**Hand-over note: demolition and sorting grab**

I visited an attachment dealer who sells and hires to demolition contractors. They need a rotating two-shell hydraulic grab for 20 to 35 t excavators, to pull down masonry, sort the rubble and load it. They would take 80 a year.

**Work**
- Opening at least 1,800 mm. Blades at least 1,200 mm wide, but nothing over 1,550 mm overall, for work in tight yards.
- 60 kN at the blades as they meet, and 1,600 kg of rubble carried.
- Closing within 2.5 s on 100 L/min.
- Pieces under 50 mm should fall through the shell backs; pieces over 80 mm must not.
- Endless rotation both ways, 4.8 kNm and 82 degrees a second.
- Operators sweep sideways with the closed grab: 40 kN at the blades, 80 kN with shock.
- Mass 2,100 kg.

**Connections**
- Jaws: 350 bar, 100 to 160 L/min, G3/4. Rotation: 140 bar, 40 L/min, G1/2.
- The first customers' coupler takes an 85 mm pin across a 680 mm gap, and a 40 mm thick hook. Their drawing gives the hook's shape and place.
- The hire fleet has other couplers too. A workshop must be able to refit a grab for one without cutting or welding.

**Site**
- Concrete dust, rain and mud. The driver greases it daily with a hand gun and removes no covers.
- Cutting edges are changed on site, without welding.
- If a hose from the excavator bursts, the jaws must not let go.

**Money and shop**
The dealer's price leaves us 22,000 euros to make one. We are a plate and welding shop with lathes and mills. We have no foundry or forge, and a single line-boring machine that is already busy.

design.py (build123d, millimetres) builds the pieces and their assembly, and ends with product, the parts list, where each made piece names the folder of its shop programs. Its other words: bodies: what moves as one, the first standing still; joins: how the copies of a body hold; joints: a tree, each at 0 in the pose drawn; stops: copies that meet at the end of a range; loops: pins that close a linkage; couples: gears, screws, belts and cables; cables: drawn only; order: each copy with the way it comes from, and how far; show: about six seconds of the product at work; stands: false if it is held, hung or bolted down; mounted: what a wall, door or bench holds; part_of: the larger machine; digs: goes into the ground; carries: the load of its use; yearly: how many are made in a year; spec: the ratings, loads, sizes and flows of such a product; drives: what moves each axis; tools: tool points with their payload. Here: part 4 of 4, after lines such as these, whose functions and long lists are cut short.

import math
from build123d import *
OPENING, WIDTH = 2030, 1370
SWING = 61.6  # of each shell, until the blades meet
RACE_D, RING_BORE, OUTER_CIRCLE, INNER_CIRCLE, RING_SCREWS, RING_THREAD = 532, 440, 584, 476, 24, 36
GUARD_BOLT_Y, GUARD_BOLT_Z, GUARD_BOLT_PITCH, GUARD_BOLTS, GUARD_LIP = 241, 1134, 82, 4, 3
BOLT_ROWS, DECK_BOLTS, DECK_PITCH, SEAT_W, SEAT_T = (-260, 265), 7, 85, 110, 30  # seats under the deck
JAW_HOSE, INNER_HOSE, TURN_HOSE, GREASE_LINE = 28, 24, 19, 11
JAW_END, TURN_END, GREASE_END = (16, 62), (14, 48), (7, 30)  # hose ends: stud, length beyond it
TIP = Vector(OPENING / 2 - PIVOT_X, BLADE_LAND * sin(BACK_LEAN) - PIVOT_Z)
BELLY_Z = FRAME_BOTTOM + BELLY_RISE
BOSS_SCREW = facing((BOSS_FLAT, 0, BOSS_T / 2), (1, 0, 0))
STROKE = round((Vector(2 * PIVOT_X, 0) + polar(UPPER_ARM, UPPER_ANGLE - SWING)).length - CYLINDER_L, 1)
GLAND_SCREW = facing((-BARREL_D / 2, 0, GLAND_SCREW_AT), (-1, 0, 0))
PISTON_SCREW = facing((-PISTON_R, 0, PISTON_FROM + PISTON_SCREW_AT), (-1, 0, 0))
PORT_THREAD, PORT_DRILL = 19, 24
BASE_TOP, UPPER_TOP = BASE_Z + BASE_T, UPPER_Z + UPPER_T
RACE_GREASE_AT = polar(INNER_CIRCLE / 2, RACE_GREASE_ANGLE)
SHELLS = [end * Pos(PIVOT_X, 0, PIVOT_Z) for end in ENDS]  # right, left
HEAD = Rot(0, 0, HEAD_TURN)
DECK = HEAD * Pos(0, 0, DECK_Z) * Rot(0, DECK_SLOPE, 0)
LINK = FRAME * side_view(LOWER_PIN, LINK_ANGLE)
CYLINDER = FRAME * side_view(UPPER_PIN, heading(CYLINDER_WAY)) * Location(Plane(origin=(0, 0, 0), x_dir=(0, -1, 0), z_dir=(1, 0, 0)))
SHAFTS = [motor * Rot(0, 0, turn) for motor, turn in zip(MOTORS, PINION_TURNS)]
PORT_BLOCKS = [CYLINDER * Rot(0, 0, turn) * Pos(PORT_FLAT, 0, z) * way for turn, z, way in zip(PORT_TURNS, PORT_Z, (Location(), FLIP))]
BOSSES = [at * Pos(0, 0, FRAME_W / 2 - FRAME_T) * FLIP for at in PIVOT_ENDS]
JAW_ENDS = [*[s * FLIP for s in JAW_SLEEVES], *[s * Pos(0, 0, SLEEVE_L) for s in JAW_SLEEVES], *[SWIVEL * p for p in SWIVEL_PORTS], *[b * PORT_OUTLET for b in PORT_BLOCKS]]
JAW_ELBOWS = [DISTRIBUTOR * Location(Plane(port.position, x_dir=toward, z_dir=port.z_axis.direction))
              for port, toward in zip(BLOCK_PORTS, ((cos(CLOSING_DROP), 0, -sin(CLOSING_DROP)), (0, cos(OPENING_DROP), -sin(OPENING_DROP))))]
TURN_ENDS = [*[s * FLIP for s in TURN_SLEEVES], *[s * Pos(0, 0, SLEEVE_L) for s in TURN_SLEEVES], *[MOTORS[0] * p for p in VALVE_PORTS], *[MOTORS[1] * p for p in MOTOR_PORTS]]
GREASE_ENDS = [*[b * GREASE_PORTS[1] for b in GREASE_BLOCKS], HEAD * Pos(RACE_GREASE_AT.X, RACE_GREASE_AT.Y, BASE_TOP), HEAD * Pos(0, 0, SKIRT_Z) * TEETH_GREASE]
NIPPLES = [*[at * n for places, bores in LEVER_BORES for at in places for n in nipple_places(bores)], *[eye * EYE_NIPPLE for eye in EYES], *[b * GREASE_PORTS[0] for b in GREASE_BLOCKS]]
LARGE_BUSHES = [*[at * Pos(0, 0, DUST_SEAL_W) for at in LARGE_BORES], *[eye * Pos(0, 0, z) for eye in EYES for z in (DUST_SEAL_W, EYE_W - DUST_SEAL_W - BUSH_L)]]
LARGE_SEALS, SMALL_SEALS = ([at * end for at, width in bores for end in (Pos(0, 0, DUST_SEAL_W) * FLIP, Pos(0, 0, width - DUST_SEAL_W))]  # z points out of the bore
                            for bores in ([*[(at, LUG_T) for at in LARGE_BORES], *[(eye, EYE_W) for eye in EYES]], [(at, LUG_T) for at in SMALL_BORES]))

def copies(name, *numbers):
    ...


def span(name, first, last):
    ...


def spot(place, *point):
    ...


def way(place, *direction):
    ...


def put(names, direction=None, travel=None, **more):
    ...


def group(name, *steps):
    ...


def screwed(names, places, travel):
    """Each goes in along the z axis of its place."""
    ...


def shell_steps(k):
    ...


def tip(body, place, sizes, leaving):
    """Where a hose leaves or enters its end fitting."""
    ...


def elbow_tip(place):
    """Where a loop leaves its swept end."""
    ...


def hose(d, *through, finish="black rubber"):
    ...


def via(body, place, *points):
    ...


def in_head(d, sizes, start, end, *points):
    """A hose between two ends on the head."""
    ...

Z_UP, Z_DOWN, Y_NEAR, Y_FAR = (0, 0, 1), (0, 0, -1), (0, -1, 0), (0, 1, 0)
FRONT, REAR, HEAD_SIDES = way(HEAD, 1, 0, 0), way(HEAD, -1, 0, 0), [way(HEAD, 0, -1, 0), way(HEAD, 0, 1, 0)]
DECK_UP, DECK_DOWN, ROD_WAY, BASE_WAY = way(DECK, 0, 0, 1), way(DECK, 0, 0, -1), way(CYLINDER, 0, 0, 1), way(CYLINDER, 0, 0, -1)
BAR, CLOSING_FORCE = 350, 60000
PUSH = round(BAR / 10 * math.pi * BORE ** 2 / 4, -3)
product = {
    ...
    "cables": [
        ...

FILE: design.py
        hose(INNER_HOSE, elbow_tip(JAW_ELBOWS[1]), *via("frame", Location(), (-211, 96, 966), (-224, 198, 949), (-174, 285, 949), (-78, 327, 956), (16, 293, 944)),
             *via("barrel", Location(), (47, 204, 922), (-10, 120, 895)), tip("barrel", JAW_ENDS[7], JAW_END, False)),
        in_head(TURN_HOSE, TURN_END, TURN_ENDS[2], TURN_ENDS[6], (-49, -72, 1407), (88, -99, 1434)),  # supply A
        in_head(TURN_HOSE, TURN_END, TURN_ENDS[3], TURN_ENDS[7], (-116, 55, 1404), (-47, 40, 1425), (18, 12, 1448), (85, -19, 1455), (156, -40, 1450)),  # supply B
        in_head(TURN_HOSE, TURN_END, TURN_ENDS[4], TURN_ENDS[8], (155, -111, 1399), (95, -69, 1399), (82, 3, 1399), (124, 63, 1399), (196, 76, 1399)),  # A to A
        in_head(TURN_HOSE, TURN_END, TURN_ENDS[5], TURN_ENDS[9], (138, -62, 1410), (57, -26, 1427), (36, 61, 1430), (93, 130, 1418), (182, 127, 1403)),  # B to B, crossing over it
        hose(GREASE_LINE, tip("head", GREASE_ENDS[0], GREASE_END, True), *via("head", HEAD, (400, -322, 1385), (290, -345, 1385), (100, -345, 1430), (-90, -345, 1428), (-265, -346, 1482), (-370, -310, 1560),
             (-390, -220, 1545), (-300, -170, 1485), (-180, -168, 1445), (0, -168, 1435), (115, -168, 1425)), ["head", spot(HEAD, RACE_GREASE_AT.X, RACE_GREASE_AT.Y, UPPER_TOP), Z_DOWN], tip("head", GREASE_ENDS[2], GREASE_END, False)),
        hose(GREASE_LINE, tip("head", GREASE_ENDS[1], GREASE_END, True), *via("head", HEAD, (400, 300, 1392), (320, 300, 1400), (270, 345, 1375), (235, 365, 1335), (225, 430, 1305), (235, 480, 1235), (215, 420, 1168)), tip("head", GREASE_ENDS[3], GREASE_END, False)),
    ],
    # Socket screws are class 12.9 and bolts 10.9; all but those with lock washers or lock nuts go in with thread locker. Paint is kept off the lock washers' seats.
    # Each weldment is bored and painted before anything is fitted to it, and each hose goes in with its ends; neither is a step here
    "order": [
        put("Frame top-1"), put("Ring seat-1", Z_UP, 100), put("Centre ring-1", Z_UP, 150), put("Near side-1", Y_NEAR, 100), put("Far side-1", Y_FAR, 100),
        put(span("Top doubler", 1, 2), Z_DOWN, 480), put("Belly plate-1", Z_DOWN, 100),
        put(span("Tie web", 1, 2), (1, 0, 0), 950), *[put(span(name, first, first + 1), (end, 0, 0), 200) for name in ("Knee", "Web boss", "Pivot boss", "Stop pad") for first, end in ((1, 1), (3, -1))],
        put("Plate holder-1", Y_NEAR, 50), put("Data plate-1", Y_NEAR, 50), put(span("Data plate screw", 1, 4), Y_NEAR, 50), put("V-ring-1", Z_UP, 50),
        group("housing", put("Base plate-1"), put("Skirt-1", Z_DOWN, 120), put("Grease spout-1", Z_DOWN, 80), put("Rear wall-1", Z_UP, 150), put(span("Jaw port sleeve", 1, 2), REAR, 200), put(span("Drum wall", 1, 2), Z_UP, 150),
              put("Front wall-1", Z_UP, 150), put("Upper plate-1", Z_UP, 50), put("Post-1", HEAD_SIDES[0], 250), put("Post-2", HEAD_SIDES[1], 250), put("Rear stand-1", Z_UP, 150), put(span("Rotation port sleeve", 1, 2), REAR, 200),
              put(span("Side web", 1, 2), Z_UP, 320), put(span("Bracket seat", 1, 2), Z_UP, 300),
              put(span("Dowel", 1, 2), Z_DOWN, 130), put(["Inner race-1", "Toothed race-1"], Z_DOWN, 120), put(span("Inner race screw", 1, RING_SCREWS), Z_DOWN, 130),
              *[step for k in (1, 2) for step in (group(f"pinion {k}", put(f"Pinion-{k}"), put([f"Pinion bearing outer-{k}", f"Pinion bearing inner-{k}"], Z_UP, 40)), put(f"@pinion {k}", Z_DOWN, 120),
                group(f"motor {k}", put([f"Motor case-{k}", f"Motor shaft-{k}"]), put(f"Key-{k}", way(SHAFTS[k - 1], 1, 0, 0), 100)), put(f"@motor {k}", Z_UP, 550))],
              put(span("Motor washer", 1, 8), Z_UP, 450), put(span("Motor screw", 1, 8), Z_UP, 450), put(span("End washer", 1, 2), Z_DOWN, 80), put(span("Pinion screw", 1, 2), Z_DOWN, 80),
              put("Relief valve-1", path=[way(HEAD, -170, 0, 0), [0, 0, 350]]), put(span("Valve screw", 1, 2), path=[way(HEAD, -170, 0, 0), [0, 0, 350]]),
              put(span("Rotation hose end", 5, 10), path=[way(HEAD, -170, 0, 0), [0, 0, 350]])),
        put("@housing", Z_UP, 150),
        put(span("Outer race screw", 1, RING_SCREWS), Z_DOWN, 600),
        put(span("Jaw hose end", 1, 2), REAR, 150), *[put(f"Jaw hose end-{k}", path=[way(HEAD, 80, 0, 0), [0, 0, 500]]) for k in (3, 4)],
        put("Grease line end-3", path=[[0, 0, 200], way(HEAD, -100, 0, 0), [0, 0, 400]]), put("Grommet-1", path=[[0, 0, 40], way(HEAD, -100, 0, 0), [0, 0, 400]]), *screwed(["Grease line end-4"], GREASE_ENDS[3:], 60),
        group("swivel", put("Swivel housing-1"), put(span("Swivel seal", 1, 3), Z_UP, 120), put("Spindle-1", Z_DOWN, 150), put(["Swivel bearing outer-1", "Swivel bearing inner-1"], Z_UP, 40),
              put("Circlip-1", Z_UP, 20), put("Swivel cover-1", Z_UP, 30), put(span("Swivel cover screw", 1, 4), Z_UP, 40), *screwed(span("Jaw hose end", 5, 6), JAW_ENDS[4:6], 30)),
        put("@swivel", Z_UP, 600), put(span("Swivel screw", 1, 4), Z_UP, 500),
        group("distributor", put("Distributor block-1"), put(span("Block mount", 1, 2), Z_DOWN, 60), put("Drive pin-1", Z_UP, 30), put("Counterbalance valve-1", Y_FAR, 120),
              put(["Pilot plug-1", "Gallery plug-1"], (1, 0, 0), 30), put("Pilot plug-2", Y_FAR, 30), *screwed(span("Jaw hose elbow", 1, 2), JAW_ELBOWS, 40), put(span("Block O-ring", 1, 2), Z_UP, 20)),
        put("@distributor", path=[[0, 0, -110], [0, 20, 0], [600, 0, 0]]), put(span("Spindle screw", 1, 2), Z_DOWN, 600), put(span("Block screw", 1, 2), Z_DOWN, 550),
        put("Top cover-1", path=[[0, 0, 3], way(HEAD, 40, 0, 0), [0, 0, 400]]), put(span("Top cover lock washer", 1, 6), Z_UP, 350), put(span("Top cover bolt", 1, 6), Z_UP, 350),
        put(span("Rotation hose end", 1, 2), REAR, 150), put(span("Rotation hose end", 3, 4), path=[way(HEAD, 100, 0, 0), [0, 0, 400]]),
        group("cylinder", put("Barrel-1"), *[put(f"Port block-{k}", way(at, 1, 0, 0), 50) for k, at in zip((1, 2), PORT_BLOCKS)],
              group("base", put("Cylinder base-1"), put("Eye-1", BASE_WAY, 50)), put("@base", BASE_WAY, 60),
              group("rod", put("Piston rod-1"), put("Eye-2", ROD_WAY, 50),
                    group("gland", put("Gland-1"), put("Rod seal-1", ROD_WAY, 60), put("Wiper-1", ROD_WAY, 30), put(span("Rod guide ring", 1, 2), in_place="wound"),
                          put("Gland back-up ring-1", BASE_WAY, 60), put("Gland O-ring-1", BASE_WAY, 60)), put("@gland", BASE_WAY, 370),
                    put("Piston back-up ring-2", BASE_WAY, 80), put("Piston O-ring-1", BASE_WAY, 80), put("Piston back-up ring-1", BASE_WAY, 80), put("Piston-1", BASE_WAY, 80), put("Piston seal-1", BASE_WAY, 80),
                    *screwed(["Locking screw-2"], [CYLINDER * PISTON_SCREW], 80), put(span("Piston guide ring", 1, 2), in_place="wound")),
              put("@rod", ROD_WAY, 360), *screwed(["Locking screw-1"], [CYLINDER * GLAND_SCREW], 30),
              *[put(f"Large bush-{k}", way(LARGE_BUSHES[k - 1], 0, 0, 1 - 2 * (k % 2)), 100) for k in range(11, 15)], *screwed(span("Large dust seal", 21, 24), LARGE_SEALS[20:], 20),
              *screwed([*span("Grease nipple", 13, 14), *span("Jaw hose end", 7, 8)], [*NIPPLES[12:14], *JAW_ENDS[6:]], 30)),
        *[put(f"Thrust washer-{k}", path=[way(at, 0, 0, 10), [200 if k < 3 else -200, 0, 0]]) for k, at in enumerate(BOSSES, 1)],
        group("right shell", *shell_steps(0)), put("@right shell", (1, 0, 0), 500), put("Main pin-1", Y_NEAR, 1100),
        group("link", put("Link tie-1"), put("Link bar-1", Y_NEAR, 50), put("Link bar-2", Y_FAR, 50)), put("@link", path=[way(LINK, *leg, 0) for leg in ((-250, 0), (0, 25), (-215, 0), (0, -25), (-450, 0))]),
        put("@cylinder", (-1, 0, 0), 900),
        put("Upper pin-1", Y_FAR, 850), put("Lock plate-2", path=[way(LINK, -12, 0, 0), way(LINK, 0, 40, 0), [0, 600, 0]]), put(span("Lock plate bolt", 3, 4), Y_FAR, 600),
        group("left shell", *shell_steps(1)), put("@left shell", (-1, 0, 0), 500), put("Main pin-2", Y_NEAR, 1100),
        put("Lower pin-1", Y_FAR, 850), put("Lock plate-1", path=[way(LINK, 12, 0, 0), way(LINK, 0, -200, 0)]), put(span("Lock plate bolt", 1, 2), path=[[0, 45, 0], [0, 0, -200]]),
        *screwed(span("Pin lock screw", 1, 4), [at * BOSS_SCREW for at in BOSSES], 200),
        put(copies("Retainer", 1, 4), Y_NEAR, 400), put(copies("Retainer", 2, 3), Y_FAR, 400), put(copies("Retainer screw", 1, 4), Y_NEAR, 400), put(copies("Retainer screw", 2, 3), Y_FAR, 400),
        put("Side cover-1", Y_FAR, 50), put(span("Side cover lock washer", 1, 6), Y_FAR, 50), put(span("Side cover bolt", 1, 6), Y_FAR, 50),
        group("guard", put("Guard-1"), put("Guard floor-1", Z_DOWN, 30)), put("@guard", FRONT, 300),
        put(span("Guard lock washer", 1, 2 * GUARD_BOLTS), FRONT, 250), put(span("Guard bolt", 1, 2 * GUARD_BOLTS), FRONT, 250),
        group("bracket", put("Deck-1"), put("Hook lug-1", DECK_UP, 50), *[put(f"Lock face-{k}", side, 400) for k, side in zip((1, 2), HEAD_SIDES)], put(span("Gusset", 1, 4), way(DECK, 1, 0, 0), 200),
              put(span("Guide cam", 1, 2), DECK_UP, 50), *[put(f"Cheek-{k}", side, 50) for k, side in zip((1, 2), HEAD_SIDES)], put("Coupler pin-1", HEAD_SIDES[0], 800),
              *[put(f"Cheek strip-{k}", side, 50) for k, side in zip((1, 2), HEAD_SIDES)], put("Guard bar-1", DECK_DOWN, 50), put(span("Grease block", 1, 2), DECK_DOWN, 100),
              put(span("Grease nipple", 15, 16), DECK_DOWN, 60), put(span("Grease line end", 1, 2), way(DECK, -1, 0, 0), 30)),
        put("@bracket", Z_UP, 450), put(span("Deck bolt", 1, 2 * DECK_BOLTS), DECK_UP, 100),
    ],
    "show": [{"move": {"cylinder": STROKE}, "seconds": 2.3}, {"move": {"rotator": 90}, "seconds": 1.2}, {"move": {"cylinder": 0}, "seconds": 1.6}, {"move": {"rotator": 0}, "seconds": 1.2}],
    "stands": False,  # at work it hangs from the excavator's coupler; parked, it does stand on its blades
    "mounted": ["Deck-1"],  # the coupler bears on the deck and grips the coupler pin and the hook lug
    "part_of": "excavator",
    "digs": [*span("Blade", 1, 2), *span("Lip", 1, 2)],
    "carries": [{"on": span("Lip", 1, 2), "newtons": 16000}],
    "spec": {
        "grams": 2100000,
        "size": [None, WIDTH, None],
        "mates": [["Jaw port sleeve-1", "G3/4"], ["Rotation port sleeve-1", "G1/2"]],
        "work": [{"drive": "cylinder", "by": "fluid", "out": "right shell", "travel": SWING, "newtons": round(CLOSING_FORCE * TIP.length, -4), "rated": PUSH}],
        "loads": [{"in": "Barrel-1", "bar": BAR}, {"in": "Swivel housing-1", "bar": BAR},
                  *[{"on": f"Blade-{k}", "newtons": CLOSING_FORCE, "way": way(at, -TIP.Y, 0, TIP.X), "at": spot(at, TIP.X, 0, TIP.Y)} for k, at in zip((1, 2), SHELLS)],
                  {"on": "Belly plate-1", "newtons": 2 * CLOSING_FORCE, "way": Z_UP, "at": [0, 0, BELLY_Z]}],  # a stone that the shells lift against it
        "flows": [{"of": "oil", "bar": BAR, "in": spot(JAW_ENDS[4 + k], 0, 0, -PORT_DRILL), "out": spot(JAW_ELBOWS[k], 0, 0, -PORT_DRILL), "bore": 10} for k in (0, 1)],
    },
}
